Our customers load and unload heavy parts between machines that stand below a raised platform. We need a six-axis industrial robot arm that stands on the platform and works down over its edge; we expect to sell 300 a year.

1. Carry 150 kg, with its centre of gravity up to 250 mm ahead of the tool flange.
2. Reach 3500 mm from the vertical turning axis to the wrist's centre, and put the wrist's centre 1.5 m below the robot's own feet.
3. Turn a full circle on the platform.
4. Move the three main axes at 80°/s or more and the wrist axes at 140°/s or more. Repeat a position within 0.3 mm.
5. Weigh less than 1400 kg. Stand less than 2.75 m high when folded for the lorry.
6. Be carried by a forklift with tines of 150 x 60 mm.
7. Fit our platforms: eight M24 bolts on a 760 mm circle, and two 20 mm pins opposite each other on that circle, midway between bolts.
8. Take tools to ISO 9409-1-160-6-M10.
9. Run from our separate cabinet on three-phase 400 V. Bring seven air and water lines, 6 mm across, from the foot to the forearm.
10. Work in a hall at 10 to 40 °C, with dust and splashing water (IP64).
11. Two fitters must be able to change a worn wrist in a shift. Taught positions must still hold afterwards.
12. Cost no more than 42,000 euros to build, without the cabinet.

The maker is a machine builder with a jobbing foundry nearby. It can't make precision gears, and 300 robots a year won't pay for permanent metal moulds for the large pieces.

---

**What the load asks**

Stretched out level, the load's centre lies 1350 + 1500 + 230 + 250 = 3330 mm from the shoulder axis, A2. The load alone asks 150 × 9.81 × 3.33 = 4900 Nm there. With the arm's own weight, and the load taken 20 mm further out, I estimate 10,600 Nm. This moment, and the reach below the feet, settle the layout.

**Reaching over the edge**

1. *Shoulder forward.* A2 stands 650 mm ahead of the turning axis A1 and 780 mm up, so it is 147 mm beyond the 503 mm radius of the foot. With A2 above A1, the arms would have to be 650 mm longer, and the load's moment would rise to 150 × 9.81 × 3.98 = 5860 Nm. The link arm swings 160° forward from upright.

2. *Arm lengths.* The link arm is 1350 mm and the forearm 1500 mm. The forearm is a casting, a turned extension and a wrist root, with the wrist bolted to its end, so the casting is only 810 mm long and the round part is lathe work.

**Holding the arm up**

3. *Balance A2.* A 36 Nm motor through 200:1 at 0.8 efficiency gives 5760 Nm, about half the need. A pulling oil cylinder on two nitrogen accumulators takes about three fifths of the need. Its area is π/4 × (80² − 40²) = 3770 mm², so 95 bar gives 36 kN. With the link arm level, about 42 kN on a 149 mm lever takes 6300 Nm and leaves 4300.

   The charge has to suit warm and cold gas. 110 bar would leave only 3300 Nm stretched out. But with the link arm 25° past level and the load held back toward the base, the cylinder would pull with 6700 Nm, and with 1100 more at 55 °C, and A2 would have to hold 6300, above its rating. At 95 bar that falls to 6300 − 7800 × 15/110 = 5200 Nm. The full load stretched out at 10 °C, with the gas about 5% weaker, asks 10,600 − 0.95 × 6300 = 4600 Nm.

   A steel spring rising from 35.8 to 49.2 kN over the same 292 mm would store 26 kJ. At 800 MPa shear that is about 102 kg of wire alone, against 96 kg for the whole cylinder unit.

4. *Rod.* Its weakest section is the 21 mm neck at the piston: 49 kN / 346 mm² = 142 MPa in C45. A fast stroke with hot gas may reach 74 kN, or 214 MPa. A 300 bar bursting disc guards the 330 bar accumulators.

**Drives**

5. *Bought cycloidal reducers.* The maker can't make precision gears, and the reducers' own main bearings carry the joints, helped at A5 by a ball bearing on the head's far side. One motor size serves A1 to A3 and another A4 to A6, which helps the cost.

| Axis | Static need | Rated |
|---|---|---|
| A1 | no gravity load | 4900 Nm |
| A2 | 4300 Nm stretched, about 4400 at worst at 20 °C and 5200 with gas at 55 °C | 5760 Nm |
| A3 | load 2910 + wrist about 1300 Nm, plus the forearm's unbalanced part | 4900 Nm |
| A4 | load 706 Nm, plus the head, with the wrist bent square | 980 Nm |
| A5 | load 706 Nm, plus the head | 840 Nm |
| A6 | none with the load on its axis | 650 Nm |

   A1's bearings see 10,600 + 600 kg × 9.81 × 0.65 m = 14,400 Nm before the column's share, against 20,000. The cylinder pulls 160 mm beside A2's seat: up to 74 kN × 0.16 m = 11,800 Nm with hot gas, against 15,000.

6. *Wrist motors behind the elbow.* Three motors of 8.7 kg at the wrist would add 26 × 9.81 × 2.85 = 730 Nm at A2. Behind the elbow they balance part of the forearm instead. Three coaxial shafts of 45, 30 and 17 mm run to the wrist; mitre gears and toothed belts take two of the drives on to A5 and A6.

**A full turn with cables and stops**

7. *Cable loop.* The cables and lines fill 1300 mm² even without gaps, while A1's 32 mm bore has 804. They therefore lie in an energy chain on its side, round a drum under the column. Its bend rolls about 70° each way for 185° of A1. Two 60 mm hoses carry on over the link arm, one for the motors and one for the tool's lines.

8. *Stops.* A fixed stop would prevent the full circle, so A1's pin throws a trailing lever over. A buffer meets the base at 187° and steel at 190°. On A2, the peak of 12,000 Nm at 225 mm puts 53 kN on a 44 mm pin.

**A wrist that comes off and keeps its zero**

9. The inner shafts end in keyed sliding couplings, and fifteen M8 screws hold the wrist. Dowels clock the reducers and forearm flanges. Each stands in a slot with 1 mm of freedom toward the spigot, so only the spigot centres. Every axis has a V-notch and a sprung pin for a zeroing gauge.

**Making 300 a year**

- Column, link arm, arm, fork, head, belt covers and trunnion brackets: A356, sand cast and milled. Patterns are affordable where metal moulds aren't. The shapes need draft, cores and 3 mm of stock on most machined faces. The link arm's walls grow from 16 to 32 mm toward A2.
- Base frame: ductile iron, sand cast. Its weight doesn't load any axis.
- Extension: cast A356, turned. Wrist root: turned 6061.
- Drive shafts: 42CrMo4 tube or bar, ground on the bearing seats. Pulleys and couplings: turned C45 with broached keyways.
- Piston rod: turned, ground and hard chromed C45. Barrel: honed S355.
- Shroud, boxes and fork pockets: laser-cut and bent steel, welded where needed. Stop blocks: 40 mm S355, flame-cut.
- Bought: motors with brakes and resolvers, reducers, mitre gears, belts, bearings, seals, accumulators, energy chain and connectors.

**Order of assembly**

1. Fit the A1 reducer and cable drum to the column, lower it on the base and screw the carrier from below.
2. Fit the A2 reducer, both column motors and the link arm.
3. Set in the counterbalance, turn its rod into the eye and pin it.
4. Build wrist and forearm on the bench, then hang the forearm on the link arm.
5. Fit the chain with its cables, connector boxes and fork pockets.
6. Charge the gas to about 83 bar, fill the oil up to 95 bar at 20 °C with the link arm upright, and set the zeros. The shroud goes on last, because it covers the floor bolts and A1's zeroing pin.

For service, windows over the forearm belts let them be led on to their pulleys and checked for tension. The rear shell comes off for the gas valves.

**Check against the brief**

The model that follows still has the old link arm, a charge of 110 bar in its notes, and nothing that safely slows the axes ahead of their stops; both changes named below hold up its release.

1. Load: static torques are within the ratings on A4 and A5, where 840 − 706 = 134 Nm would carry 59 kg at the flange, more than the head. On A3, 4900 − 4210 = 690 Nm is left for the forearm's unbalanced part, still to be summed; for A2 see point 10. Motion under load is to be tested.
2. Reach: met, 650 + 1350 + 1500 = 3500 mm. Below the feet: met, 1989 mm.
3. Full circle: met, 370°.
4. Speed: met without a load, with 90°/s on the slowest main axis and 157°/s on the slowest wrist axis at 3000 rpm; with 150 kg not shown. At 80°/s A2 asks 4400 × 1.40 / 0.8 = 7700 W of a 5200 W motor, and A3 to A5 overload theirs too, so the duty cycle and the motors' short-time torque must be worked out, then tested. Repeatability: to be tested.
5. Mass: to be weighed; about 1245 kg is expected from similar robots. Folded height: met, about 2.48 m over the wrist motors.
6. Forklift: the tines fit, with openings of 193 × 88 mm, if the truck spreads them to 1220 to 1270 mm over their outsides, which is to be asked of the buyer; the lift itself is to be tested.
7. Platform pattern: met, eight 26 mm bolt holes and two 20 mm pin holes midway between them, all on 760 mm.
8. Tool flange: met, six M10 on 160 mm round a 100 mm pilot.
9. Supply and seven lines: met, 400 V motors and seven 6 mm lines up to the forearm's hose.
10. Heat: by the sums for the charge, A2 holds 4600 of its 5760 Nm under the full load at 10 °C. The 5200 Nm with gas at 55 °C rests on estimated weights, and 8 bar too much would add 7800 × 8/110 = 570 Nm, so weights and filling tolerance must be settled before release. Heat and IP64 are still to be tested.
11. Wrist change and kept positions: to be tested.
12. Cost: not costed; quotes must first be summed against the 42,000 euros. Two motor sizes, sand castings and bought gears serve it.

Weak spots that must change:
- The link arm may see 95 MPa, swinging by 68 either way, reckoned for 110 bar in the cylinder. That is high for cast aluminium and needs a fatigue test. Sand-cast A356-T6 endures about 60 MPa, and a break would drop the load, so the casting must be thickened there until the swing is well below that; the wall has to be worked out for 95 bar, where the rod pulls less and the reducer's flange takes more, and adds weight on A2.
- The stops take a run at teaching speed, not a full-speed crash; after one, buffers, pin and block are renewed. Larger buffers can't cure that: at 97°/s, or 1.70 rad/s, the load alone brings ½ × 150 × (1.70 × 3.98)² = 3430 J to A1's stop. At the 9000 Nm it is built for, that takes 22°, and the full circle leaves 5° a side. A safety function must slow A1 to A3 to teaching speed ahead of their stops, and cut the drives if one comes too fast; it needs position signals fit for that, and the braking distance has to be worked out.

Weak spots I accept:
- The outer trunnion may give 0.7 mm at 49 kN.
- A4 and A6 have only software limits.
- A5 and A6 also turn when an earlier wrist axis moves, and the controller must correct that.

design.py (build123d, millimetres) builds the pieces and their assembly, and ends with product, the parts list, where each made piece names the folder of its shop programs. Its other words: bodies: what moves as one, the first standing still; joins: how the copies of a body hold; joints: a tree, each at 0 in the pose drawn; loops: pins that close a linkage; couples: gears, screws, belts and cables; followers: pushed along until they touch; cables: drawn only; order: each copy with the way it comes from, and how far; show: about six seconds of the product at work; stands: false if it is held, hung or bolted down; mounted: what a wall, door or bench holds; pushed: stays until it is moved on; yearly: how many are made in a year; spec: the ratings, loads, sizes and flows of such a product; drives: what moves each axis; tools: tool points with their payload. Part 1 of 6:

FILE: design.py
"""Six-axis industrial robot for 150 kg, long arm on a forward-reaching column, folded back for transport."""

import math
from bisect import bisect
from collections import namedtuple
from contextlib import contextmanager
from functools import cache
from itertools import accumulate

from build123d import *


def polar(r, angle):
    return (r * math.cos(math.radians(angle)), r * math.sin(math.radians(angle)))


def ring(d, count, start=0):
    return [polar(d / 2, start + 360 * k / count) for k in range(count)]


def grid(xs, ys):
    return [(x, y) for x in xs for y in ys]


# ---------------------------------------------------------------- axes

A2_X, A2_Z, LINK, OFFSET, FOREARM, HAND = 650, 780, 1350, 45, 1500, 230
SWING, LEAN, FOLD, TILT = 14, 30, 107, 75
A1_TURN, A2_BACK, A2_FORWARD, A3_BACK, A3_FORWARD, A4_TURN, A5_TURN, A6_TURN = 185, 40, 160, 120, 155, 350, 120, 350
DRAFT, STOCK, N7 = 1.5, 3, 0.02  # N7: how far a ball bearing's seat is under the ring's diameter
EDGE_BREAK = 0.3  # cut edges that a hand meets are broken by so much: with a chamfer mill on castings, with a brush on plates

# ---------------------------------------------------------------- bought drives; a reducer's z = 0 is the face that its case bears on

Reducer = namedtuple("Reducer", "flange thick spigot back body barrel case_bolts m carrier z0 z1 pilot hollow out_bolts out_m gauge notch gauge_z ratio case_dowel out_dowel")
CARRIER_BOLTS = [polar(112, 23 + 120 * k + 17 * (i - 1.5)) for k in range(3) for i in range(4)]
CARRIER_DOWEL, BASE_DOWEL, PILOT_D, PILOT_H = [polar(115, 323)], [polar(135, 15)], 90, 5
R1 = Reducer(450, 35, 380, 25, 380, 90, ring(418, 16, 11.25), 12, 330, -25, 110, 150, 32, ring(270, 12), 16, 45, 45, 68, 185, [(209, 0)], BASE_DOWEL)
R2 = Reducer(395, 35, 335, 80, 335, 66, ring(365, 24, 7.5), 12, 280, -80, 80, PILOT_D, 32, CARRIER_BOLTS, 16, 60, -30, 56, 200, [(182.5, 0)], CARRIER_DOWEL)
R3 = Reducer(370, 35, 310, 45, 310, 66, ring(340, 24, 10), 12, 280, -45, 80, PILOT_D, 32, CARRIER_BOLTS, 16, 212.5, 122.5, 56, 185, [polar(170, 182.5)], CARRIER_DOWEL)
R4 = Reducer(244, 20, 190, 15, 210, 82, ring(226, 16)[1:], 8, 170, -12, 85, 118, 70, ring(140, 12, 15), 10, 101.25, 101.25, 62, 115, [(113, 0)], [(70, 0)])
R5 = Reducer(200, 12, 166, 28, 166, 38, ring(183, 12, 15), 8, 144, -38, 40, 58, 40, ring(92, 8, 22.5), 10, 270, 270, -16, 105, [(91.5, 0)], [(46, 0)])
R6 = Reducer(196, 16, 158, 26, 158, 44, ring(176, 12, 15), 8, 130, -24, 48, 58, 40, ring(78, 8, 22.5), 10, 90, 90, 34, 81, [(88, 0)], [(39, 0)])
SHRUNK, BONDED = 0.03, 0.06  # a keyed mitre gear's bore under its shaft; a bonded hub's bore over it
REDUCER_PLAY, MOTOR_PLAY = 0.06, 0.03  # the mean play of a catalogue h7 spigot and a j6 pilot in their H7 seats
CASE_DOWEL, SMALL_DOWEL = (10, 40), (8, 20)  # every case, carrier and flange is clocked, so a zero holds when it is refitted
DOWEL_FLOAT = 1  # a spigot or a first dowel centres; the clocking dowel stands in a slot that points at it, and is free by so much each way
INPUT_HUB_R, STEM_D, STEM_SEAT = 30, 35, 62  # the long A2 input gear runs in a 6007 just behind its teeth
KEY_SUNK, HUB_WAY = {5: 3, 8: 2.5}, {5: 2.3, 6: 2.8, 8: 2.8, 10: 3.3}  # by the key's width, to DIN 6885; the low 8 mm keys lie shallower, for the tubes' thin walls
CENTRE_GEAR_R, INPUT_GEAR_R, GEAR_FACE, MOTOR_OFFSET = 110, 39, 25, 150  # first stage of A1 and A3, whose motors stand beside the axis
SEAT_1, SEAT_2, SEAT_3 = 120, 290, 180  # from the case's face back to the motor's

# ---------------------------------------------------------------- end stops
# A2's peak of 12000 Nm is 53 kN on its pin: 160 MPa in the pin and 105 on its seat. Ten screws hold the block to 16000 Nm by friction alone; A3's eight to 12000.
# The buffers take up a run at teaching speed; after a faster one they, the pin and the block are renewed.

STOP_R, STOP_PIN_D, STOP_PIN_SEAT, STOP_PIN_OUT, STOP_BOSS_D = 225, 44, 70, 43, 84
STOP_CORE = STOP_PIN_D - 2 * STOCK
BUFFER_D, BUFFER_H, BUFFER_R, STOP_LEAD = 40, 30, 222, 15  # the lead, in degrees, is the pin's radius, the buffer and 1.6 of overrun
BLOCK_T, BLOCK_SEAT, BLOCK_FOOT_R, BLOCK_NOSE_R = 40, 30, 199, 245
Stop = namedtuple("Stop", "unit start end screws")  # the angles of the two buffers' faces on the case
STOPS = [Stop(R2, 90 + A2_BACK + STOP_LEAD, 450 - A2_FORWARD - STOP_LEAD, 10), Stop(R3, A3_FORWARD - 180 + STOP_LEAD, 180 - A3_BACK - STOP_LEAD, 8)]
# A1 makes more than a turn, so its pin throws a lever over. Either way a buffer meets a horn of the base at 187 degrees, and the lever's steel shoulder at 190,
# with the tip still 23 above the pin's end. 9000 Nm are 56 kN on the shoulder, 90 MPa in the lever and 80 in the horn
LEVER_R, LEVER_ANGLE, LEVER_Z, LEVER_L, LEVER_HALF, LEVER_BUFFER, LEVER_LEAN, LEVER_PIN_D = 358, 225, 160, 218, 25, 62, 27, 20
LEVER_SHOULDER, LEVER_OVERRUN, CRADLE_W, CRADLE_L, CRADLE_H, A1_PIN_SEAT = (88, 114), 5, 84, 234, 126, 63
TILT_STOP, TILT_BUFFER_H, TILT_BUFFER_R = A5_TURN + 3, 12, 143  # the head's flange meets a buffer on the fork's neck

# ---------------------------------------------------------------- motors

Motor = namedtuple("Motor", "square plate pilot bolts m body stator brake cap length shaft nose key rotor socket")
MAIN = Motor(190, 18, 180, ring(215, 4, 45), 12, 176, 215, 275, 130, 325, 38, 60, 10, 100, 40)
SMALL = Motor(116, 12, 95, ring(130, 4, 45), 8, 110, 140, 180, 84, 215, 19, 40, 6, 56, 23)
SOCKET_H, SEAT_R4, SEAT_R5 = 20, 43, 3  # through screws bear at these z in the carriers
PLUG_L = {23: 38, 40: 60}  # by the socket's thread

# ---------------------------------------------------------------- base frame and connector box; X away from the box

BASE_R, BASE_FLAT, BASE_REAR, DECK_Z, UPSTAND_H, PEDESTAL_Z, PEDESTAL_T = 503, 462, -455, 122, 20, 270, 34
SHROUD_R, SHROUD_T, SHROUD_TOP, SHROUD_SCREWS = 443, 2, 372, (35, 75, 105, 145)
ANCHORS, LOCATORS, BASE_DRAINS = ring(760, 8, 22.5), [(0, -380), (0, 380)], ring(580, 6, 0)  # M24 floor bolts and pins under the shroud
# Inside the shroud the harness lies in an energy chain on its side: along the shroud, back in a bend of R84, and round the column's drum.
# The bend rolls 70 degrees either way as A1 turns 185, and nothing twists. The chain's 35 wide band slides on floor and ledge, and bridges their gap
DRUM_R, DRUM_T, LEDGE_R, LEDGE_GAP, LOOP_Z, FLOOR_SPAN = 239, 2, 276, 3, 158, (-16, 148)
CHAIN_T, CHAIN_W, CHAIN_BAR, CHAIN_BAND, CHAIN_PITCH, CHAIN_LINKS, CHAIN_FIXED, CHAIN_MOVING = 35, 166, 5, 8, 46, 31, 150, 212  # its ends' angles on base and column
LOOP_OUT, LOOP_IN = SHROUD_R - CHAIN_T / 2 - 0.5, DRUM_R + CHAIN_T / 2
LOOP_R = (LOOP_OUT - LOOP_IN) / 2
LOOP_BEND = (LOOP_OUT * CHAIN_FIXED + LOOP_IN * (CHAIN_MOVING - SWING) - math.degrees(CHAIN_LINKS * CHAIN_PITCH - math.pi * LOOP_R)) / (LOOP_OUT + LOOP_IN)
CHAIN_SCREW_Z, TIE_ANGLE, DRUM_TIES = [LOOP_Z + CHAIN_W / 2 + z for z in (-50, 0, 50)], CHAIN_FIXED + 3, CHAIN_MOVING + 5
TIE_T, TIE_W, TIE_FACE, TIE_SCREWS = 3, 60, 406, grid((435,), (-18, 18))
DRUM_FLANGE_T, DRUM_EAR_R, DRUM_EARS, DRUM_BOSS_D = 5, 292, range(30, 360, 90), 34  # the drum hangs on four screws of its own
DRUM_SCREWS = [polar(DRUM_EAR_R, angle) for angle in DRUM_EARS]
DECK_WINDOW, TRAY_WINDOW = (-398, -318, -60, 60), (-115, 65, -280, -244)
TONGUE_X, TONGUE_Z = -640, 28
BOX_X0, BOX_X1, BOX_Y, BOX_TOP, BOX_T, LIP = -644, -460, 175, 250, 2, 22
FLOOR_T, PLATE_T = 4, 6
FLOOR_SCREWS = grid((-600, -500), (-130, 130))
PLATE_SCREWS = grid((-163, 163), (48, 140, 232))
HOOD_SCREWS, HOOD_Z = (-610, -495), 238
BLANK_AT, BLANK_SCREWS = (-545, -20), grid((-32, 32), (-72, 72))  # a plate on the hood closes the entry for the user's lines
COUPLINGS = [(118, 212), (112, 78), (62, 76), (-12, 196), (-52, 186), (-88, 56), (-124, 56)]  # air and water for the tool
TUNNEL_W, TUNNEL_Z0, TUNNEL_Z1 = 120, 37, 96  # the box's window to the base
SIDE_X, SIDE_W, SIDE_DEPTH, SIDE_Z, SIDE_H = -545, 160, 112, 138, 166
SIDE_SCREWS, LID_SCREWS = grid((-50, 50), (-68, -38)), grid((-67, 67), (-66, 66))
SIDE_WINDOW, WINDOW_Z, LANE = (-38, 38, -78, -22), -50, 16
GASKET_T, LID_GAP = 3, 2  # spacers stop the lids when the foam is squeezed by a third
BOARD_W, BOARD_H, BOARD_Z, BOARD_T, STANDOFF_H = 110, 100, 26, 1.6, 8
BOARD_HOLES = grid((-50, 50), (-45, 45))
EARTH, LUG_BARREL, LUG_H = (SIDE_X - 22, -105), (0, -12), 16  # the base's own earth screw
STUD_L, LID_STUD, LUG_T = 12, (0, -20), 1.2  # each side box and each lid has an earth stud, masked from the coat
HAN_CUT, HAN_SCREWS, HAN_AT = (36, 112), grid((-16, 16), (-65, 65)), 58  # Han 24 B bulkhead housing

# ---------------------------------------------------------------- rotating column, in the product's frame

COLUMN_Z, TRAY_Z, RIM_Z, COLUMN_WALL, COLUMN_REAR, CHEEK_Y = 380, 400, 452, 16, -562, 445
A2_FACE, RIM_FLAT = -70, 452
TRUNNION_X, TRUNNION_Z, BALANCE_Y, BRACKET_Z, BRACKET_T, BRACKET_GAP = -400, 785, -230, 650, 50, 165
BRACKET_YS = (BALANCE_Y - BRACKET_GAP - BRACKET_T / 2, BALANCE_Y + BRACKET_GAP + BRACKET_T / 2)
BRACKET_SCREWS, BRACKET_DOWELS = (-44, 90, 180), (30, 135)
DECK = [(COLUMN_REAR, -110, 200), (-492, -455, 75), (60, -455, 300), (440, -300, 300), (470, 0, 300), (440, 300, 300), (60, 455, 300), (-492, 455, 75), (COLUMN_REAR, 330, 30)]
# x, near side, far side, underside, top near, top far, corner
TUB_ROWS = [(-600, -22, 305, 330, 548, 548, 34), (-480, -10, 310, 330, 596, 636, 40), (-330, -8, 320, 330, 720, 770, 50), (-180, -10, 325, 330, 832, 852, 55),
            (-50, -58, 325, 330, 892, 912, 58), (180, -62, 310, 335, 974, 998, 60), (330, -62, 280, 355, 1020, 1030, 60), (470, -62, 244, 425, 1052, 1044, 60),
            (650, -62, 212, 505, 1062, 1050, 60), (790, -62, 208, 552, 1012, 1002, 60), (865, -60, 206, 625, 940, 935, 58), (900, -52, 198, 700, 862, 860, 50)]
TUB_MOUTH = (-300, 380, 14, 278)
HATCH_Y, HATCH_Z, HATCH_W, HATCH_H, HATCH_SCREWS = 135, 476, 330, 136, grid((-128, 0, 140), (-54, 46))
POCKET_X, POCKET_L, POCKET_W, POCKET_TOP, POCKET_H, POCKET_T, POCKET_FOOT = -195, 540, 205, 645, 100, 6, 472
POCKET_SCREWS = grid((-215, -60, 60, 215), (490, 522))
# A closed box under the cylinder ties the outer trunnion's cheek to the tub. At 57 kN that trunnion gives 0.8, and the casting's tension stays under 70 MPa;
TIE_BOX_REAR, TIE_BOX_FRONT, TIE_BOX_TOP, CORE_HOLE_D, CORE_HOLE_AT = -350, -140, 540, 70, (-250, -270)
POCKET_WALL = (50, 545)  # how far forward and how high the cheeks run on behind the pockets
DECK_CLAMP = (150, -335, 452)
COLUMN_DRAINS = [(-400, -240), (-90, -340), (280, -220), (60, 385), (-300, 368), (330, -130)]
ROOF_Z, FILLER_AT = 452, (-85, -145, 457)  # A1 is filled until its oil stands 35 under the plug's seat, half way up the first stage's teeth
GUARD_D, GUARD_T, GUARD_L, MOTOR_SEAT_H = 70, 1.2, 170, 5  # round the A2 input shaft, where it crosses the tub

# ---------------------------------------------------------------- counterbalance; Z from the trunnions to the rod's eye, X along the trunnions

SHELL_D, SHELL_T, SHELL_REAR, SHELL_FRONT, DISH, CONE = 320, 2, -375, 830, 20, 50
BLOCK_H, BAND_H, TRUNNION_D, TRUNNION_SEAT = 48, 36, 50, 156
BARREL_D, CYLINDER_D, ROD_D, BARREL_Z, GLAND_Z, GLAND_H, GLAND_SINK, PISTON_Z, PISTON_H = 100, 80, 40, 40, 443, 60, 14, 100, 64
# The rod is ground under size, so that its chrome brings it to 39.96 (40 f7); the bush's bore of 40.10 closes to 40.04 as it is pressed in
ROD_CHROME, ROD_UNDER, BUSH_OVER = 0.02, 0.04, 0.1
ROD_GROUND = ROD_D - ROD_UNDER - 2 * ROD_CHROME
PISTON_GROOVES = [(5, 10, 2.5), (22, 6.5, 7.5), (36, 10, 2.5)]  # place, width and depth: guide band, seal, guide band
TIE_RODS, OIL_PORTS, REAR_STAYS, FRONT_STAYS, STAY_L = ring(140, 4, 45), [(0, -80), (0, 80)], ring(270, 3, 180), ring(160, 3), 325
PORT_Z, FILL_ANGLE = 35, 295  # the gauge looks straight down, the filling valve beside it
BURST_ANGLE = 180  # a bursting disc guards the accumulators against overfilling, and blows into the shell
EYE_R, EYE_W, EYE_NECK, WIPER_H, BONDED_SEAL_H = 42, 44, 78, 5, {12: 1.5, 24: 2}
EYE_THREAD, ROD_STUD, ROD_RUN_OUT = 33, 42, 6  # M33 x 2, as ISO 8132 has it for a 40 mm eye; the thread runs out before the shoulder, with no groove
EYE_CLAMP, EYE_LUG = (-28, -55), 22  # the place of the eye's clamping screw and the width of its lug

# ---------------------------------------------------------------- link arm; X from A2 to A3, Z toward its back

HUB_Y, HUB_D, HUB_T = A2_FACE - R2.z1, 390, 40
A3_FACE = -175
RING_Y, RING_D, RING_OUT, RECESS_D, RING_T = A3_FACE - R3.z1, 312, -398, 262, 36
ROD_PIN, ROD_PIN_D, ROD_PIN_SEAT, EAR_Y, EAR_R, ARCH_R = (0, 150), 40, -288, -258, 50, 135
EYE_GAP, EYE_FLOAT, EYE_BOSS_R, SPACER_D = 64, 0.2, 30, 50  # a spacer on each side holds the rod's eye in the middle of the milled gap, 4 clear of the hub's screws
ROD_PIN_L, PIN_CAP = 238, (14, 58, 6)
CAP_D, CAP_SCREWS, LINK_WALL = 130, ring(112, 3, 83), 16
HUB_WALL, HUB_WALL_XS = 32, (150, 480)  # the walls thicken toward the hub between these two places
EAR_WEB = 36  # a web beside the rod's way ties the ear to the back wall and the hub
WEB_ROOT_R, ARCH_CORNER_R, EYE_BOSS_FOOT_R = 22, 28, 40  # the web blends into the hub and the arch, and the pin's boss spreads at its foot
GUSSET_X, GUSSET_H, GUSSET_L = 155, 160, 260  # inside, a gusset round the arch props the back wall on the hub
RIB_FOOT_R, RIB_TOP_R, RIB_H, RIB_XS = 185, 150, 130, (-70, 40, 100)  # the front wall runs out round the hub as a sloping rib, clear of the rod
ROD_WAY_X, ROD_WAY_LEAN, ROD_WAY_ROOT_R, ROD_WAY_R = 56, 10, 45, 16  # where the back wall ends at the rod's way, it blends into hub and ear
CLAMP_SCREWS, CLAMP_H, HOSE_D, HOSE_PITCH = [(0, -78), (0, 78)], 80, 60, 70
LINK_PADS = [(260, -518, -40), (1090, -478, -10)]
LINK_STOPS = [(STOP_R, HUB_Y), (LINK - STOP_R, RING_Y)]
LINK_HOLES, RING_PAD = [(495, -40), (565, -20)], 64  # for the user's cable holders; the angle of the flat pad on the elbow
WASHER = {8: (8.4, 16, 1.6), 10: (10.5, 18, 1.6), 12: (13, 24, 2.5), 16: (17, 30, 3)}  # hardened; they keep a preloaded head under 270 MPa on aluminium
# x, outer side, inner side, front outer, front inner, back outer, back inner, corner
LINK_ROWS = [(-75, -372, -168, -110, -120, 178, 178, 22), (20, -420, -168, -150, -178, 198, 188, 24), (120, -468, -170, -160, -192, 146, 146, 26), (200, -497, -195, -160, -195, 112, 128, 28),
             (320, -514, -250, -150, -185, 78, 118, 28), (500, -520, -280, -130, -165, 56, 105, 28), (750, -515, -285, -102, -138, 56, 95, 28), (1000, -485, -280, -84, -118, 68, 86, 28),
             (1170, -445, -270, -88, -125, 82, 96, 28), (1290, -402, -264, -118, -138, 112, 118, 28), (1350, -386, -264, -128, -140, 124, 130, 28)]

# ---------------------------------------------------------------- arm; X along the A4 line from A3, Z toward A3

ARM_REAR, ARM_FRONT, ARM_WALL, BULKHEAD_X, MOTOR_PLATE_T, MOTOR_PITCH = -300, 510, 12, -193, 15, 120
# x, underside, top, link side, far side, fullness
ARM_ROWS = [(-306, -190, 190, -80, 80, 6), (-235, -196, 196, -92, 88, 5), (-120, -156, 200, -126, 100, 4), (0, -128, 205, -140, 100, 3.5),
            (140, -104, 176, -138, 98, 3), (300, -96, 142, -122, 98, 2.4), (430, -107, 124, -116, 108, 2.05), (475, -118, 120, -119, 118, 2), (517, -119, 119, -119, 119, 2)]
PLATE_W, PLATE_L, PLATE_BOLTS, PLATE_DOWELS, BULKHEAD_HOLES = 149, 380, grid((-64, 64), (-25, 25)), grid((-64, 64), (0,)), grid((-28, 28), (-58, 58)) + grid((-45, 45), (-38, 38))
# Each outer motor sits on a slide, which goes in by TAKE_UP to slacken its belt; two jack screws in the plate's rim draw it out, and four screws then clamp it
SLIDE_T, SLIDE_BOLTS, TAKE_UP, JACK_XS, JACK_RIM = 10, grid((-66.5, 66.5), (-25, 25)), 3, (-27, 27), 8
# A window over each belt's free span, on the far side: there the belt is led on, seen, and plucked for its tension of 300 N
WINDOW_PAD_Y, BELT_WINDOWS = 92, [(-292, -232, 32, 88), (-292, -232, -88, -32)]
INSPECTION_COVER, INSPECTION_SCREWS, INSPECTION_T = (-299, -217, -105, 105), grid((-284, -230), (-97, 0, 97)), 3
ARM_CLAMP, CLAMP_REACH, CLAMP_PLATE_T, PLATE_FOOT = (270, -30, 165), 155, 8, [(-24, 0), (24, 0)]
EXTENSION_L, EXTENSION_R, EXTENSION_BOLTS, EXTENSION_T, ROOT_L, ROOT_R, ROOT_BOLTS = 435, 98, ring(218, 16, 11.25), 20, 70, 124, ring(222, 16, 11.25)
ROOT_X = ARM_FRONT + EXTENSION_L
EXTENSION_DOWEL, ROOT_DOWEL, ROOT_SEAT = [(109, 0)], [(111, 0)], 41.5
ARM_HOLE, CLIP_XS, CLIP_Y, CLIP_Z, CLIP_R, CLIP_FOOT = (-62, -42, -140), (60, -185), 104, -28, 26, 38  # a blanked hole for an extra load; two clips for the wrist motors' cables
BAND_X, BAND_W, BAND_T, BAND_GAP, BAND_EAR = ROOT_X + 2, 36, 2, 4, 20
BAND_TURN, HOLDER_TURN, HOLDER_REACH, HOLDER_T, HOLDER_BORE = 120, 79, 395, 6, 76  # the band carries a ring in which the tool's hose slides
BELT_PITCH, BELT_W, BELT_T, ARM_TEETH, WRIST_TEETH = 8, 20, 2.2, 30, 24
GROOVE_R, GROOVE_DEPTH, TIP_R = 2.7, 3.5, 0.9  # the HTD 8M groove of ISO 13050
BELT_5_X, BELT_4_X, PULLEY_W, FLANGE_T = -298, -272, 22, 2  # the A5 pulley clears the motor plate when its shaft rests on the rear thrust bearing
PULLEY_BEARING = (40, 68, 9)  # behind the A5 shaft's pulley; its outer ring floats in the motor plate
PULLEY_BEARING_X = ARM_REAR - PULLEY_BEARING[2]
BEARING_SCREWS = [(0, -45), (0, 45)]  # their washers hold the A4 shaft's bearing in the bulkhead
PULLEY_KEY, PULLEY_END = 13, PULLEY_W + 2.5  # from a wrist pulley's seat to its key and to its shaft's end
TUBE_KEY, SHAFT_KEY, THRUST_T, END_FLOAT = (8, 5, 18), (5, 5, 14), 4, 0.1  # mitre gear and coupling are set with a feeler gauge
SHAFT_4, SHAFT_5, SHAFT_6, SHAFT_4_X, SHAFT_5_X, SHAFT_6_X = 45, 30, 17, -219, -246, -273  # coaxial drive shafts: seats and rear ends

# ---------------------------------------------------------------- wrist; X along A4 from the wrist's centre, Y along A5

A4_X = ROOT_X + ROOT_L
FORK_REAR, APEX, FORK_IN, FORK_OUT, WAIST, FORK_END, HEAD_Y, HEAD_X = A4_X + R4.z1 - FOREARM, -223, 80, 110, 74, 105, 72, 150
CHEEK_STEP, FORK_PLUGS, HEAD_PLUG = 95, (-320, 105), -71  # the A5 reducer's cheek widens outside the head's sweep; the seats of the oil plugs
# x, half width, half height, fullness
NECK_ROWS = [(FORK_REAR - 6, 108, 108, 2), (-372, 108, 107, 2), (-335, 109, 99, 2.3), (-285, 106, 84, 3.2), (-225, 100, 76, 4.5), (-185, 100, 72, 5), (-160, 98, 55, 4)]
NECK_ROOM_ROWS = [(-366, 86, 86, 2), (-335, 88, 82, 2.3), (-285, 88, 68, 3), (-225, 86, 60, 4), (-195, 84, 56, 4), (-175, 78, 42, 3.5)]
Side = namedtuple("Side", "end out cover seat")  # the cheek's radius, where the pulleys start, the cover's height and that of its screws' seats
SIDE_5, SIDE_6, COVER_RIM = Side(120, 154, 86, 60), Side(FORK_END, 128, 60, 30), 15
CARTRIDGE_D, CARTRIDGE_BOLTS, TRUNNION_BOLTS, BEARING_IN, BEARING_OUT = 92, ring(102, 6, 30), ring(72, 6, 30), 66, SIDE_6.out
CROSS_BEARING, CROSS_SEAL = (17, 40, 12), (22, 35, 7)
PULLEY_SEAT = SIDE_5.out - FORK_OUT  # on the A5 reducer's input
# A toothed roller of the pulleys' own size runs inside each 640 belt, so the belt bends one way only; its eccentric takes up 0.9 to 3.6 of the belt's length
ROLLER_AT, ROLLER_HUB_D, ROLLER_THROW = (-131, 15), 30, 5
Bevel = namedtuple("Bevel", "module teeth face hub recess back land")
LARGE, LITTLE = Bevel(2.5, 34, 14, 46, 42, BEARING_IN, 3), Bevel(2, 24, 10, 34, 19, 38, 6.5)
TOOL_D, TOOL_BOLTS, TOOL_PILOT, TOOL_DOWEL = 200, ring(160, 6, 30), 100, [(80, 0)]  # ISO 9409-1-160-6-M10

# ---------------------------------------------------------------- modelling helpers

CUTS = []  # the machined features of the piece last built, in order
PITCH = {3: 0.5, 4: 0.7, 5: 0.8, 6: 1, 8: 1.25, 10: 1.5, 12: 1.75, 16: 2, 20: 2.5, 24: 3}
CLEAR = {3: 3.4, 4: 4.5, 5: 5.5, 6: 6.6, 8: 9, 10: 11, 12: 13.5, 16: 17.5}
HEAD = {3: 5.5, 4: 7, 5: 8.5, 6: 10, 8: 13, 10: 16, 12: 18, 16: 24}
SEAT = {4: 8, 5: 10, 6: 11, 8: 15, 10: 18, 12: 20, 16: 26}
SOCKET = {3: 2.5, 4: 3, 5: 4, 6: 5, 8: 6, 10: 8, 12: 10, 16: 14}
CENTRE = [(0, 0)]
SLOPE = math.tan(math.radians(DRAFT))


def facing(way, x=0, y=0, z=0):
    """The plane through x, y, z that looks along "+X" ... "-Z"."""
    sign = 1 if way[0] == "+" else -1
    normal = [sign * (way[1] == axis) for axis in "XYZ"]
    return Plane((x, y, z), (0, 1, 0) if way[1] == "X" else (1, 0, 0), normal)


def flipped(plane):
    return Plane(plane.origin, plane.x_dir, -plane.z_dir)


def radial(angle, r, z):
    """The plane on a cylinder about Z that looks outward; its x runs along Z."""
    out = Vector(*polar(r, angle))
    return Plane(out + Vector(0, 0, z), (0, 0, 1), out)


def mirrored(spots):
    return [(x, -y) for x, y in spots]


def at(plane, spots=CENTRE, lift=0):
    return [plane.location * Pos(x, y, lift) for x, y in spots]


def corners(points):
    """For each (x, y) or (x, y, size): the corner, the ways to its two neighbours, and its size."""
    for k, point in enumerate(points):
        here = Vector(point[:2])
        back, on = ((Vector(points[(k + step) % len(points)][:2]) - here).normalized() for step in (-1, 1))
        yield here, back, on, point[2] if len(point) > 2 else 0


def rounded(points):
    """A closed outline through (x, y) or (x, y, corner radius)."""
    ends = []
    for here, back, on, r in corners(points):
        half = math.radians(back.get_angle(on)) / 2
        leg = r / math.tan(half)
        ends.append((here + back * leg, r and here + (back + on).normalized() * (r / math.sin(half) - r), here + on * leg))
    edges = []
    for (start, middle, end), after in zip(ends, ends[1:] + ends[:1]):
        edges += [Edge.make_three_point_arc(start, middle, end)] if middle else []
        edges += [Edge.make_line(end, after[0])] if (after[0] - end).length > 1e-6 else []
    return Wire(edges)


def chamfered(profile):
    """The corners of a half section given as (r, z) or (r, z, chamfer)."""
    spots = [p for here, back, on, c in corners(profile) for p in ([here + back * c, here + on * c] if c else [here])]
    return [(round(p.X, 4), round(p.Y, 4)) for p in spots]


def spun(profile, plane=Plane.XY, mode=Mode.ADD):
    """Revolves a half section (r, z, corner radius) about the plane's normal."""
    with BuildSketch(Plane(plane.origin, plane.x_dir, -plane.y_dir)) as half:
        add(Face(rounded(profile)))
    revolve(half.sketch, Axis(plane.origin, plane.z_dir), mode=mode)


def turned(profile, mode=Mode.ADD):
    """Revolves a half section (r, z, chamfer) about Z."""
    CUTS.append({"kind": "turned", "profile": chamfered(profile)})
    spun(chamfered(profile), mode=mode)


def prism(points, plane, height, taper=0, mode=Mode.ADD):
    """Extrudes an outline (x, y, corner radius) along the plane's normal."""
    with BuildSketch(plane) as outline:
        add(Face(rounded(points)))
    extrude(outline.sketch, abs(height), dir=plane.z_dir * math.copysign(1, height), taper=taper, mode=mode)


def oblong(x0, x1, y0, y1, r=0):
    return [(x0, y0, r), (x1, y0, r), (x1, y1, r), (x0, y1, r)]


def arc(r, start, end):
    """The corners of an outline that follows a circle about the origin from one angle to another."""
    count = math.ceil(abs(end - start) / 60)
    step = (end - start) / count
    return [polar(r, start), *((*polar(r / math.cos(math.radians(step / 2)), start + step * (k + 0.5)), r) for k in range(count)), polar(r, end)]


def pins(plane, spots, d, z0, z1, mode=Mode.ADD):
    with Locations(*at(plane, spots, (z0 + z1) / 2)):
        Cylinder(d / 2, abs(z1 - z0), mode=mode)


def holes(plane, spots, d, z0, z1):
    pins(plane, spots, d, z0, z1, Mode.SUBTRACT)


def drum(plane, d, z0, z1, draft=DRAFT):
    """A cast boss or core print that lies in the parting; its ends lean away from the plane's x."""
    reach, crown = d / 2 + 1, (d / 2 + 1) * math.tan(math.radians(draft))
    ends = [(0, z0 - crown), (reach, z0), (reach, z1), (0, z1 + crown), (-reach, z1), (-reach, z0)]
    with BuildPart() as boss:
        pins(plane, CENTRE, d, z0 - crown - 1, z1 + crown + 1)
        prism(ends, Plane(plane.origin - plane.x_dir * reach, plane.y_dir, plane.x_dir), 2 * reach, mode=Mode.INTERSECT)
    return boss.part


def slab(points, plane, height, taper=DRAFT):
    """A drafted block, as a solid of its own."""
    with BuildPart() as block:
        prism(points, plane, height, taper)
    return block.part


def cone(plane, *rims):
    """A round core print through rims (r, z), as a solid of its own."""
    with BuildPart() as plug:
        spun([(0, rims[0][1]), *rims, (0, rims[-1][1])], plane)
    return plug.part


def eased(rows, count):
    """Rows at even steps of x, on curves through the given ones that never overshoot."""
    rates = [[(v - u) / (b[0] - a[0]) for u, v in zip(a, b)] for a, b in zip(rows, rows[1:])]
    slopes = [rates[0], *([2 * p * q / (p + q) if p * q > 0 else 0 for p, q in zip(a, b)] for a, b in zip(rates, rates[1:])), rates[-1]]
    for i in range(count):
        x = rows[0][0] + (rows[-1][0] - rows[0][0]) * i / (count - 1)
        k = min(bisect([row[0] for row in rows], x), len(rows) - 1) - 1
        h = rows[k + 1][0] - rows[k][0]
        t = (x - rows[k][0]) / h
        yield [(1 + 2 * t) * (1 - t) ** 2 * a + t * (1 - t) ** 2 * h * p + t * t * (3 - 2 * t) * b + t * t * (t - 1) * h * q for a, b, p, q in zip(rows[k], rows[k + 1], slopes[k], slopes[k + 1])]


def box_section(x, y0, y1, low0, low1, high0, high1, r, mid=0, bevel=False):
    """A box section across X whose sides lean in from the parting at mid; its corners are round, or bevelled."""
    points = [(y1, mid), (y1 - SLOPE * (high1 - mid), high1, r), (y0 + SLOPE * (high0 - mid), high0, r), (y0, mid), (y0 + SLOPE * (mid - low0), low0, r), (y1 - SLOPE * (mid - low1), low1, r)]
    return Plane.YZ.offset(x) * rounded(chamfered(points) if bevel else points)


def oval_section(x, y0, y1, z0, z1, n):
    """A section across X between an ellipse (n = 2) and a rectangle, parted at z = 0."""
    y, half, edges = (y0 + y1) / 2, (y1 - y0) / 2, []
    for high in (z1, z0):
        lean, turns = SLOPE * abs(high), [k * math.pi / 400 for k in range(401)]
        rise = [math.sin(t) ** (2 / n) if 0 < k < 400 else 0 for k, t in enumerate(turns)]
        fine = [Vector(x, y + (half - lean * r) * math.copysign(abs(math.cos(t)) ** (2 / n), math.cos(t)), high * r) for t, r in zip(turns, rise)]
        run = [0, *accumulate((b - a).length for a, b in zip(fine, fine[1:]))]
        spots = [(bisect(run, run[-1] * k / 16) - 1, run[-1] * k / 16) for k in range(1, 16)]
        points = [fine[0], *(fine[i] + (fine[i + 1] - fine[i]) * ((s - run[i]) / (run[i + 1] - run[i])) for i, s in spots), fine[-1]]
        ways = [Vector(0, -lean, way * high).normalized() * (run[-1] / 16) for way in (1, -1)]
        edges.append(Edge.make_spline(points, ways, parameters=list(range(17)), scale=False))
    return Wire(edges)


def lofted(section, rows, count=18, plane=Plane.XY):
    return Solid.make_loft([plane * section(*row) for row in eased(rows, count)])


# ---------------------------------------------------------------- machined features; depths run from the plane into the metal


@contextmanager
def machining():
    """The features named inside are cut from the piece together."""
    first = len(CUTS)
    yield
    add([solid for cut in CUTS[first:] for solid in cut["solids"]], mode=Mode.SUBTRACT)


def round_feature(kind, plane, profile, spots=CENTRE, **sizes):
    solid = Solid.revolve(Face(Plane.XZ * rounded(profile)), 360, Axis.Z)
    CUTS.append({"kind": kind, "plane": plane, "spots": spots, "solids": [place * solid for place in at(plane, spots)], **sizes})


def flat_feature(kind, plane, outline, z0, z1, **sizes):
    solid = Solid.extrude(Face(Pos(0, 0, z0) * rounded(outline)), (0, 0, z1 - z0))
    CUTS.append({"kind": kind, "plane": plane, "outline": outline, "solids": [plane.location * solid], **sizes})


def face(plane, d, inner=0, stock=STOCK + 6):
    """A flat round or ring-shaped face."""
    round_feature("face", plane, oblong(inner / 2, d / 2, 0, stock), d=d, inner=inner, stock=stock)


def flat(plane, x0, x1, y0, y1, stock=STOCK + 6):
    """A flat oblong face, with the cutter's radius in its corners."""
    flat_feature("flat", plane, oblong(x0, x1, y0, y1, 10), 0, stock, box=(x0, x1, y0, y1), stock=stock)


def track(plane, x0, x1, d):
    """What a face mill leaves between two places of its centre."""
    flat_feature("track", plane, oblong(x0 - d / 2, x1 + d / 2, -d / 2, d / 2, d / 2), 0, STOCK, ends=(x0, x1), d=d, stock=STOCK)


def bore(plane, d, depth, cored=0, lead=1, fit=True):
    """A bore with a flat floor and a lead-in chamfer."""
    mouth = [(d / 2, -lead), (d / 2 + lead, 0)] if lead else [(d / 2, 0)]
    round_feature("bore", plane, [(0, -depth), (d / 2, -depth), *mouth, (0, 0)], d=d, depth=depth, cored=cored, lead=lead, fit=fit)


def spigot(plane, d, depth, outer, lead=1):
    """A round register: all between d and outer is cut away."""
    round_feature("spigot", plane, [(d / 2 - lead, 0), (d / 2, -lead), (d / 2, -depth), (outer / 2, -depth), (outer / 2, 0)], d=d, depth=depth, outer=outer, lead=lead)


def drilled(plane, spots, d, depth, above=0, kind="drill"):
    """Plain holes; above is the cast stock that they pass first."""
    round_feature(kind, plane, oblong(0, d / 2, -depth, above), spots, d=d, depth=depth, above=above)


def reamed(plane, spots, d, depth, to_floor=False):
    """H7 holes, drilled 2 deeper; in a jig the reamer follows to the floor."""
    rest = [(d / 2, -depth - 2)] if to_floor else [(d / 2, -depth), (d / 2 - 0.15, -depth), (d / 2 - 0.15, -depth - 2)]
    round_feature("ream", plane, [(0, 0), (d / 2, 0), *rest, (0, -depth - 2)], spots, d=d, depth=depth, above=0)


def dowel_slot(plane, spots, d, depth):
    """For a dowel that stands depth deep: H7 between the flanks, and long toward the plane's origin."""
    for x, y in spots:
        middle, half = plane.from_local_coords((x, y, 0)), d / 2 + DOWEL_FLOAT
        flat_feature("slot", Plane(middle, middle - plane.origin, plane.z_dir), oblong(-half, half, -d / 2, d / 2, d / 2), -depth - 1, 0, d=d, depth=depth + 1)


def tapped(plane, spots, m, depth, pitch=None, above=0):
    """Threads, drilled three pitches deeper."""
    pitch = pitch or PITCH[m]
    core, deep = round(m - pitch, 1), depth + 3 * pitch
    profile = [(0, above), (m / 2, above), (m / 2, -depth), (core / 2, -depth), (core / 2, -deep), (0, -deep)]
    round_feature("tap", plane, profile, spots, m=m, pitch=pitch, depth=depth, d=core, deep=deep, above=above)


def seats(plane, spots, d, above):
    """Counterbores or spot faces that end on the plane."""
    round_feature("seat", plane, oblong(0, d / 2, 0, above), spots, d=d, above=above)


def keyseat(plane, width, length, depth):
    """A round-ended slot along the plane's x."""
    flat_feature("keyseat", plane, oblong(-length / 2, length / 2, -width / 2, width / 2, width / 2), -depth, 1, width=width, length=length, depth=depth)


def keyway(width, reach, z0, z1):
    """A keyway in a bore along Z, out to x = reach."""
    flat_feature("keyway", Plane.XY, oblong(0, reach, -width / 2, width / 2), z0, z1, width=width, reach=reach, span=(z0, z1))


# ---------------------------------------------------------------- sheet metal


def strip(start, heading, moves, t, z0, z1):
    """Sheet along Z. Its middle runs from start: a number is a straight, a pair (angle, inner radius) a bend to the left."""
    here, sides, legs = Vector(*start), ([], []), []
    for move in moves:
        way = Vector(*polar(1, heading))
        left = way.rotate(Axis.Z, 90)
        legs.append((here, way, move))
        if isinstance(move, tuple):
            angle, r = move
            pivot = here + left * math.copysign(r + t / 2, angle)
            for edges, side in zip(sides, (t / 2, -t / 2)):
                edges.append(Edge.make_three_point_arc(*(pivot + (here + left * side - pivot).rotate(Axis.Z, angle * k) for k in (0, 0.5, 1))))
            here, heading = pivot + (here - pivot).rotate(Axis.Z, angle), heading + angle
        else:
            for edges, side in zip(sides, (t / 2, -t / 2)):
                edges.append(Edge.make_line(here + left * side, here + left * side + way * move))
            here += way * move
    ends = [Edge.make_line(sides[0][k] @ u, sides[1][k] @ u) for k, u in ((0, 0), (-1, 1))]
    CUTS.append({"kind": "strip", "legs": legs, "t": t, "span": (z0, z1)})
    with BuildSketch(Plane.XY.offset(z0)) as section:
        add(Face(Wire([*sides[0], ends[1], *sides[1], ends[0]])))
    extrude(section.sketch, z1 - z0, dir=(0, 0, 1))


def folded(points, t, z0, z1):
    """Sheet whose middle runs through the points, with square bends of inner radius 1.5 t."""
    ways = [Vector(b) - Vector(a) for a, b in zip(points, points[1:])]
    moves = []
    for k, way in enumerate(ways):
        moves += [(math.copysign(90, ways[k - 1].cross(way).Z), 1.5 * t)] if k else []
        moves.append(way.length - 2 * t * ((k > 0) + (k < len(ways) - 1)))
    strip(points[0], math.degrees(math.atan2(ways[0].Y, ways[0].X)), moves, t, z0, z1)


def plate(outline, t):
    CUTS.append({"kind": "plate", "outline": outline, "t": t})
    prism(outline, Plane.XY, t)


def brushed(sheet, t):
    """Breaks both edges of each cut that has been made through the sheet so far."""
    walls = [wall.edges() for wall in sheet.faces() if any(math.isclose(edge.length, t) for edge in wall.edges())]
    chamfer([edge for wall in walls for edge in wall if not math.isclose(edge.length, t)], EDGE_BREAK)


def pierced(plane, spots, d, t, above=1):
    """Laser-cut holes in the sheet whose face is the plane."""
    round_feature("pierce", plane, oblong(0, d / 2, -t - 1, above), spots, d=d)


def ring_plate(inside, outside, t):
    plate(oblong(-outside, outside, -outside, outside, outside), t)
    with machining():
        pierced(facing("+Z", z=t), CENTRE, 2 * inside, t)


def window(plane, outline, t):
    flat_feature("window", plane, outline, -t - 1, 1)

# ---------------------------------------------------------------- standard parts and bought units


def make_screw(m, length, button=False):
    """ISO 4762, or ISO 7380 with a button head."""
    r, high = (0.875 * m, 0.55 * m) if button else (HEAD[m] / 2, m)
    head = [(r, 0), (r, 0.15 * high), (0.8 * r, 0.8 * high, 0.6 * high), (0.45 * r, high)] if button else [(r, 0), (r, 0.9 * m), (r - 0.1 * m, m)]
    with BuildPart() as screw:
        spun([(0, -length), (m / 2 - 0.5, -length), (m / 2, 0.5 - length), (m / 2, 0), *head, (0, high)])
        with BuildSketch(Plane.XY.offset(high)):
            RegularPolygon(SOCKET[m] * (0.39 if button else 0.5), 6, major_radius=False)
        extrude(amount=-high / 2, mode=Mode.SUBTRACT)
    return screw.part


def make_set_screw(m, length):
    """ISO 4026; z = 0 on its top."""
    with BuildPart() as screw:
        spun(chamfered([(0, -length), (m / 2, -length, 0.6), (m / 2, 0), (0, 0)]))
        with BuildSketch():
            RegularPolygon(m / 4, 6, major_radius=False)
        extrude(amount=-0.78 * m, mode=Mode.SUBTRACT)
    return screw.part


def make_nut(m, flats, high):
    with BuildPart() as nut:
        with BuildSketch():
            RegularPolygon(flats / 2, 6, major_radius=False)
            Circle(m / 2, mode=Mode.SUBTRACT)
        extrude(amount=high)
    return nut.part


def make_round(*profile):
    """A plain round standard part, by its half section."""
    with BuildPart() as part:
        spun(chamfered(profile))
    return part.part


def make_sleeve(inside, outside, length):
    return make_round((inside / 2, 0), (outside / 2, 0, min(0.3, length / 4)), (outside / 2, length, min(0.3, length / 4)), (inside / 2, length))


def make_dowel(d, length):
    return make_round((0, 0), (d / 2, 0, d / 10), (d / 2, length, d / 10), (0, length))


def make_e_clip(groove, outside, t):
    """Its mouth looks along X."""
    with BuildPart() as clip:
        spun(oblong(groove / 2, outside / 2, 0, t))
        prism(oblong(0, outside, -groove / 3, groove / 3), Plane.XY, t, mode=Mode.SUBTRACT)
    return clip.part


def make_clinch_nut():
    return make_round((2.5, -0.9), (3.2, -0.9), (3.2, 0), (4.35, 0), (4.35, 2), (2.5, 2))


def make_inner_ring(bore, outside, width, race=0):
    """race: the depth of the balls' track, drawn where only the balls hold the outer ring."""
    r = bore / 2 + 0.16 * (outside - bore)
    track = [(r, width / 3), (r - race, width / 3), (r - race, 2 * width / 3), (r, 2 * width / 3)] if race else []
    return make_round((bore / 2, 0, 0.3), (r, 0), *track, (r, width), (bore / 2, width, 0.3))


def make_outer_ring(bore, outside, width, race=0):
    """With the balls and seals."""
    r, land, near, far = bore / 2 + 0.16 * (outside - bore) + 0.05, outside / 2 - 0.12 * (outside - bore), width / 3 + 0.05, 2 * width / 3 - 0.05
    balls = [(r, far), (r - race, far), (r - race, near), (r, near)] if race else []
    return make_round((r, 0.3), (land, 0.3), (land, 0), (outside / 2, 0, 0.3), (outside / 2, width, 0.3), (land, width), (land, width - 0.3), (r, width - 0.3), *balls)


def make_lip_seal(shaft, outside, width):
    """Its lip is drawn as moulded, inside the shaft's diameter."""
    r, rim = shaft / 2, outside / 2
    return make_round((r + 1, 0), (rim, 0, 0.5), (rim, width, 0.5), (rim - 2, width), (rim - 2, 2), (r + 2.5, 2), (r + 2, width - 1), (r + 1, width - 1), (r - 0.6, width - 3), (r - 0.6, width - 4))


def make_sealing_cap(outside, width):
    """Steel cup in a rubber skin, pressed in like a shaft seal."""
    r = outside / 2
    return make_round((r - 2, 0), (r, 0, 0.5), (r, width, 0.5), (0, width), (0, width - 2), (r - 2, width - 2))


def make_o_ring(bore, cord):
    with BuildPart() as seal:
        Torus((bore + cord) / 2, cord / 2)
    return seal.part


def make_key(width, high, length):
    """DIN 6885 A, lying along Z with its underside on x = 0."""
    with BuildPart() as key:
        with BuildSketch(Plane((0, 0, 0), (0, 0, 1), (1, 0, 0))):
            SlotOverall(length, width)
        extrude(amount=high)
    return key.part


def tap_holes(spots, m, z0, z1, pitch=None):
    """The threads of a bought piece that run along its Z."""
    return [{"male": False, "d": m, "pitch": pitch or PITCH[m], "from": [x, y, z0], "to": [x, y, z1]} for x, y in spots]


def side_thread(plane, d, pitch, length, male=False):
    return {"male": male, "d": d, "pitch": pitch, "from": list(plane.origin), "to": list(plane.origin - plane.z_dir * length)}


def gauge_seat(unit):
    return radial(unit.gauge, unit.carrier / 2 + 9, unit.gauge_z)


def oil_seats(unit):
    """Filler and drain of A2 and A3, whose axes lie level; each between two of the case's screws."""
    first = math.degrees(math.atan2(*unit.case_bolts[0][::-1])) + 90 - 180 / len(unit.case_bolts)
    return [radial(first + turn, unit.flange / 2 - 7, unit.thick / 2) for turn in (0, 180)] if unit in (R2, R3) else []


DRAIN_1 = radial(R1.notch, R1.carrier / 2 - 2, R1.z1 - 10)  # A1 stands upright, and drains at the foot of its carrier


def case_threads(unit):
    return [side_thread(gauge_seat(unit), 12, 1, 9), *(side_thread(seat, 12, 1.5, 13) for seat in oil_seats(unit))]


def make_reducer_case(unit):
    """Pin ring with its two main bearings and output seal; discs and cranks stay undrawn."""
    r, mid, spigot, groove = unit.carrier / 2 + 0.05, unit.thick / 2, (unit.spigot - REDUCER_PLAY) / 2, unit.spigot / 2 - 2.4
    seal = [(spigot, -12), (groove, -12), (groove, -8), (spigot, -8)] if unit.m == 12 else []
    with BuildPart() as case:
        spun(chamfered([(r, -unit.back), (spigot, -unit.back, 1), *seal, (spigot, 0), (unit.flange / 2, 0, 1), (unit.flange / 2, unit.thick, 1), (unit.body / 2, unit.thick),
                        (unit.body / 2, unit.barrel, 1), (r, unit.barrel), (r, mid + 1), (r - 4, mid + 1), (r - 4, mid - 7), (r, mid - 7)]))
        holes(Plane.XY, unit.case_bolts, CLEAR[unit.m], 0, unit.thick)
        holes(Plane.XY, unit.case_dowel, (CASE_DOWEL if unit.m == 12 else SMALL_DOWEL)[0], 0, unit.thick)
        holes(gauge_seat(unit), CENTRE, 17, 0, 40)
        holes(gauge_seat(unit), CENTRE, 12, -11, 0)
        for seat in oil_seats(unit):
            holes(seat, CENTRE, 19, 0, 10)
            holes(seat, CENTRE, 12, -13, 0)
            holes(seat, CENTRE, 6, (unit.carrier - unit.flange) / 2, 0)
    return case.part


def make_reducer_carrier(unit, seat=None, gear=False):
    """The output, with its zero notch. seat: where through screws bear (else it is tapped); gear: it carries the first stage's centre gear."""
    r, mid, hole = unit.carrier / 2, unit.thick / 2, unit.hollow / 2
    near, far, way = (unit.z0, unit.z1, -1) if unit is R5 else (unit.z1, unit.z0, 1)
    with BuildPart() as carrier:
        spun(chamfered([(hole, unit.z0), (r, unit.z0, 1), (r, mid - 7.05), (r - 4.05, mid - 7.05), (r - 4.05, mid + 1.05), (r, mid + 1.05), (r, unit.z1, 1), (hole, unit.z1)]))
        pilot = (unit.pilot - REDUCER_PLAY) / 2
        spun(chamfered([(hole, near), (pilot, near), (pilot, near + way * PILOT_H, 1), (hole, near + way * PILOT_H)]))
        if gear:
            spun(oblong(hole, CENTRE_GEAR_R, far - GEAR_FACE - 2, far - 2))
            spun(oblong(hole, hole + 20, far - 2, far))
        if unit.m == 8:
            holes(Plane.XY, CENTRE, unit.hollow + 8.1, -4.05, 4.05)
        if seat is None:
            holes(Plane.XY, unit.out_bolts, unit.out_m, near - 2.2 * unit.out_m, near)
        else:
            holes(Plane.XY, unit.out_bolts, CLEAR[unit.out_m], near, far)
            holes(Plane.XY, unit.out_bolts, SEAT[unit.out_m], seat, far)
        d, deep = (16, 22) if unit.m == 12 else (SMALL_DOWEL[0], 16)
        holes(Plane.XY, unit.out_dowel, d, near - way * deep, near)
        if unit is R1:
            holes(DRAIN_1, CENTRE, 19, 0, 5)
            holes(DRAIN_1, CENTRE, 12, -13, 0)
            holes(DRAIN_1, CENTRE, 8, -60, 0)
            holes(Plane.XY, [polar(r - 58, unit.notch)], 8, far - GEAR_FACE - 2, near - 10)
        prism([(r - 1.5, 0), (r + 1, -2.5), (r + 1, 2.5)], Plane.XY.offset(unit.gauge_z - 5).rotated((0, 0, unit.notch)), 10, mode=Mode.SUBTRACT)
    return carrier.part


INPUT_SCREW = facing("+X", INPUT_HUB_R, 0, MAIN.nose / 2 + 3)

def make_main_input(unit, seat, tip):
    """Input gear, slid on the motor's shaft and held by a set screw over the key; along Z from the motor's face, tip is the radius of its teeth."""
    end = seat + unit.z0 - 2 if tip == INPUT_GEAR_R else seat + 60
    stem = [(INPUT_HUB_R, end - GEAR_FACE), (tip, end - GEAR_FACE, 1)] if tip == INPUT_GEAR_R else [(INPUT_HUB_R, 75, 2), (STEM_D / 2 - 0.005, 75), (STEM_D / 2 - 0.005, seat + unit.z0 - 3, 1.5), (tip, seat + unit.z0 - 3)]
    r = MAIN.shaft / 2 + 0.02
    with BuildPart() as gear:
        spun(chamfered([(r, 6, 1), (INPUT_HUB_R, 6, 1), *stem, (tip, end, 1), (0, end), (0, MAIN.nose), (r, MAIN.nose)]))
        prism(oblong(0, MAIN.shaft / 2 + HUB_WAY[MAIN.key], -MAIN.key / 2, MAIN.key / 2), Plane.XY, MAIN.nose, mode=Mode.SUBTRACT)
        holes(INPUT_SCREW, CENTRE, 6, -10, 0)
    return gear.part


def make_wrist_input(unit):
    """The eccentric shaft of a wrist reducer, on its own bearings in the carrier."""
    r = unit.hollow / 2 - 0.05
    collar = [(r, -4), (r + 4, -4), (r + 4, 4), (r, 4)]
    with BuildPart() as shaft:
        if unit is R4:
            spun(chamfered([(SHAFT_4 / 2 + 0.02, -18, 1), (r, -18), *collar, (r, 80), (SHAFT_4 / 2 + 0.02, 80, 1)]))
            prism(oblong(0, SHAFT_4 / 2 + 2.7, -4, 4), Plane.XY.offset(-18), 63, mode=Mode.SUBTRACT)
        elif unit is R5:
            seat = PULLEY_SEAT
            spun(chamfered([(0, -36), (r, -36), *collar, (r, seat - 3), (11, seat - 3), (11, seat), (8.5, seat), (8.5, seat + PULLEY_END, 0.5), (3, seat + PULLEY_END), (3, seat + 6), (0, seat + 6)]))
            add(Pos(8.5 - KEY_SUNK[5], 0, seat + PULLEY_KEY) * make_key(*SHAFT_KEY))
        else:
            tip, seat = LITTLE.recess - HEAD_X, 61 - HEAD_X
            spun(chamfered([(0, tip), (8.5, tip, 0.5), (8.5, LITTLE.back - HEAD_X), (12.5, LITTLE.back - HEAD_X, 0.5), (12.5, seat), (15.5, seat), (15.5, -28), (r, -28), *collar, (r, 46), (0, 46)]))
            add(Pos(8.5 - KEY_SUNK[5], 0, tip + 10) * make_key(*SHAFT_KEY))
    return shaft.part


def motor_section(motor, less=0):
    a, b = motor.body / 2 - less, motor.body * 0.24 - less
    return [(x * p, y * q, 3) for x, y, flip in ((1, 1, 0), (-1, 1, 1), (-1, -1, 0), (1, -1, 1)) for p, q in ([(a, b), (b, a)][::-1 if flip else 1])]


def power_socket(motor):
    return Plane((motor.body / 2 + SOCKET_H, 0, -(motor.stator + motor.brake) / 2), (0, 0, 1), (1, 0, 0))


def signal_socket(motor):
    return Plane((motor.cap / 2 + SOCKET_H, 0, -(motor.brake + motor.length) / 2), (0, 0, 1), (1, 0, 0))


def make_motor_stator(motor):
    """Housing, winding and both bearing shields; the shaft leaves along +Z."""
    half, journal, pilot = motor.square / 2, motor.shaft / 2 + 3.05, (motor.pilot - MOTOR_PLAY) / 2
    with BuildPart() as stator:
        prism(oblong(-half, half, -half, half, motor.square / 14), Plane.XY, -motor.plate)
        prism(motor_section(motor, 3), Plane.XY, -motor.stator)
        for z in (-motor.plate, 22 - motor.stator):
            prism(motor_section(motor), Plane.XY.offset(z), -22)
        spun(chamfered([(0, 0), (pilot, 0), (pilot, 3.5, 0.5), (0, 3.5)]))
        spun([(0, 4), (journal, 4), (journal, -24), (motor.rotor / 2 + 0.5, -24), (motor.rotor / 2 + 0.5, 16 - motor.stator), (journal, 16 - motor.stator), (journal, -motor.stator), (0, -motor.stator)], mode=Mode.SUBTRACT)
        holes(Plane.XY, motor.bolts, motor.m + 2, -motor.plate, 0)
    return stator.part


def make_motor_brake(motor):
    """Spring-applied 24 V holding brake, with the power socket."""
    with BuildPart() as brake:
        prism(motor_section(motor, 2), Plane.XY.offset(-motor.stator), motor.stator - motor.brake)
        pins(power_socket(motor), CENTRE, motor.socket, -12, 0)
        pins(power_socket(motor), CENTRE, motor.socket + 7, -SOCKET_H - 4, -12)
        holes(Plane.XY, CENTRE, motor.shaft + 8, -motor.brake, 0)
        holes(Plane.XY, CENTRE, motor.rotor + 12, -motor.stator - 16.25, -motor.stator - 7.75)
    return brake.part


def make_motor_resolver(motor):
    """Resolver stator under the end cap, with the signal socket."""
    with BuildPart() as cap:
        spun([(motor.shaft / 2 + 3.5, -motor.brake), (motor.cap / 2, -motor.brake), (motor.cap / 2, -motor.length, 8), (0, -motor.length), (0, 8 - motor.length), (motor.shaft / 2 + 3.5, 8 - motor.length)])
        pins(signal_socket(motor), CENTRE, 23, -12, 0)
        pins(signal_socket(motor), CENTRE, 28, -SOCKET_H - 4, -12)
    return cap.part


def make_motor_rotor(motor):
    """Keyed shaft with magnets, brake disc and resolver rotor."""
    r, journal, iron, disc = motor.shaft / 2, motor.shaft / 2 + 3, motor.rotor / 2, -motor.stator - 8
    with BuildPart() as rotor:
        spun(chamfered([(0, motor.nose - 18), (3, motor.nose - 18), (3, motor.nose), (r, motor.nose, 1), (r, 4), (journal, 4), (journal, -24.05), (iron, -24.05), (iron, 16.05 - motor.stator), (journal, 16.05 - motor.stator),
                        (journal, disc), (iron + 5, disc), (iron + 5, disc - 8), (journal, disc - 8), (journal, 10 - motor.length), (0, 10 - motor.length)]))
        add(Pos(r - 3.5, 0, motor.nose / 2 + 3) * make_key(motor.key, 6, motor.nose - 14))
    return rotor.part


def make_plug(thread):
    """Keyed circular plug; z = 0 on the socket's face."""
    r, length = thread / 2, PLUG_L[thread]
    return make_round((r, -10), (r + 2.5, -10, 1), (r + 2.5, 12, 1), (r + 0.5, 12), (r + 0.5, length - 8), (r - 3.5, length), (0, length), (0, 0), (r, 0))
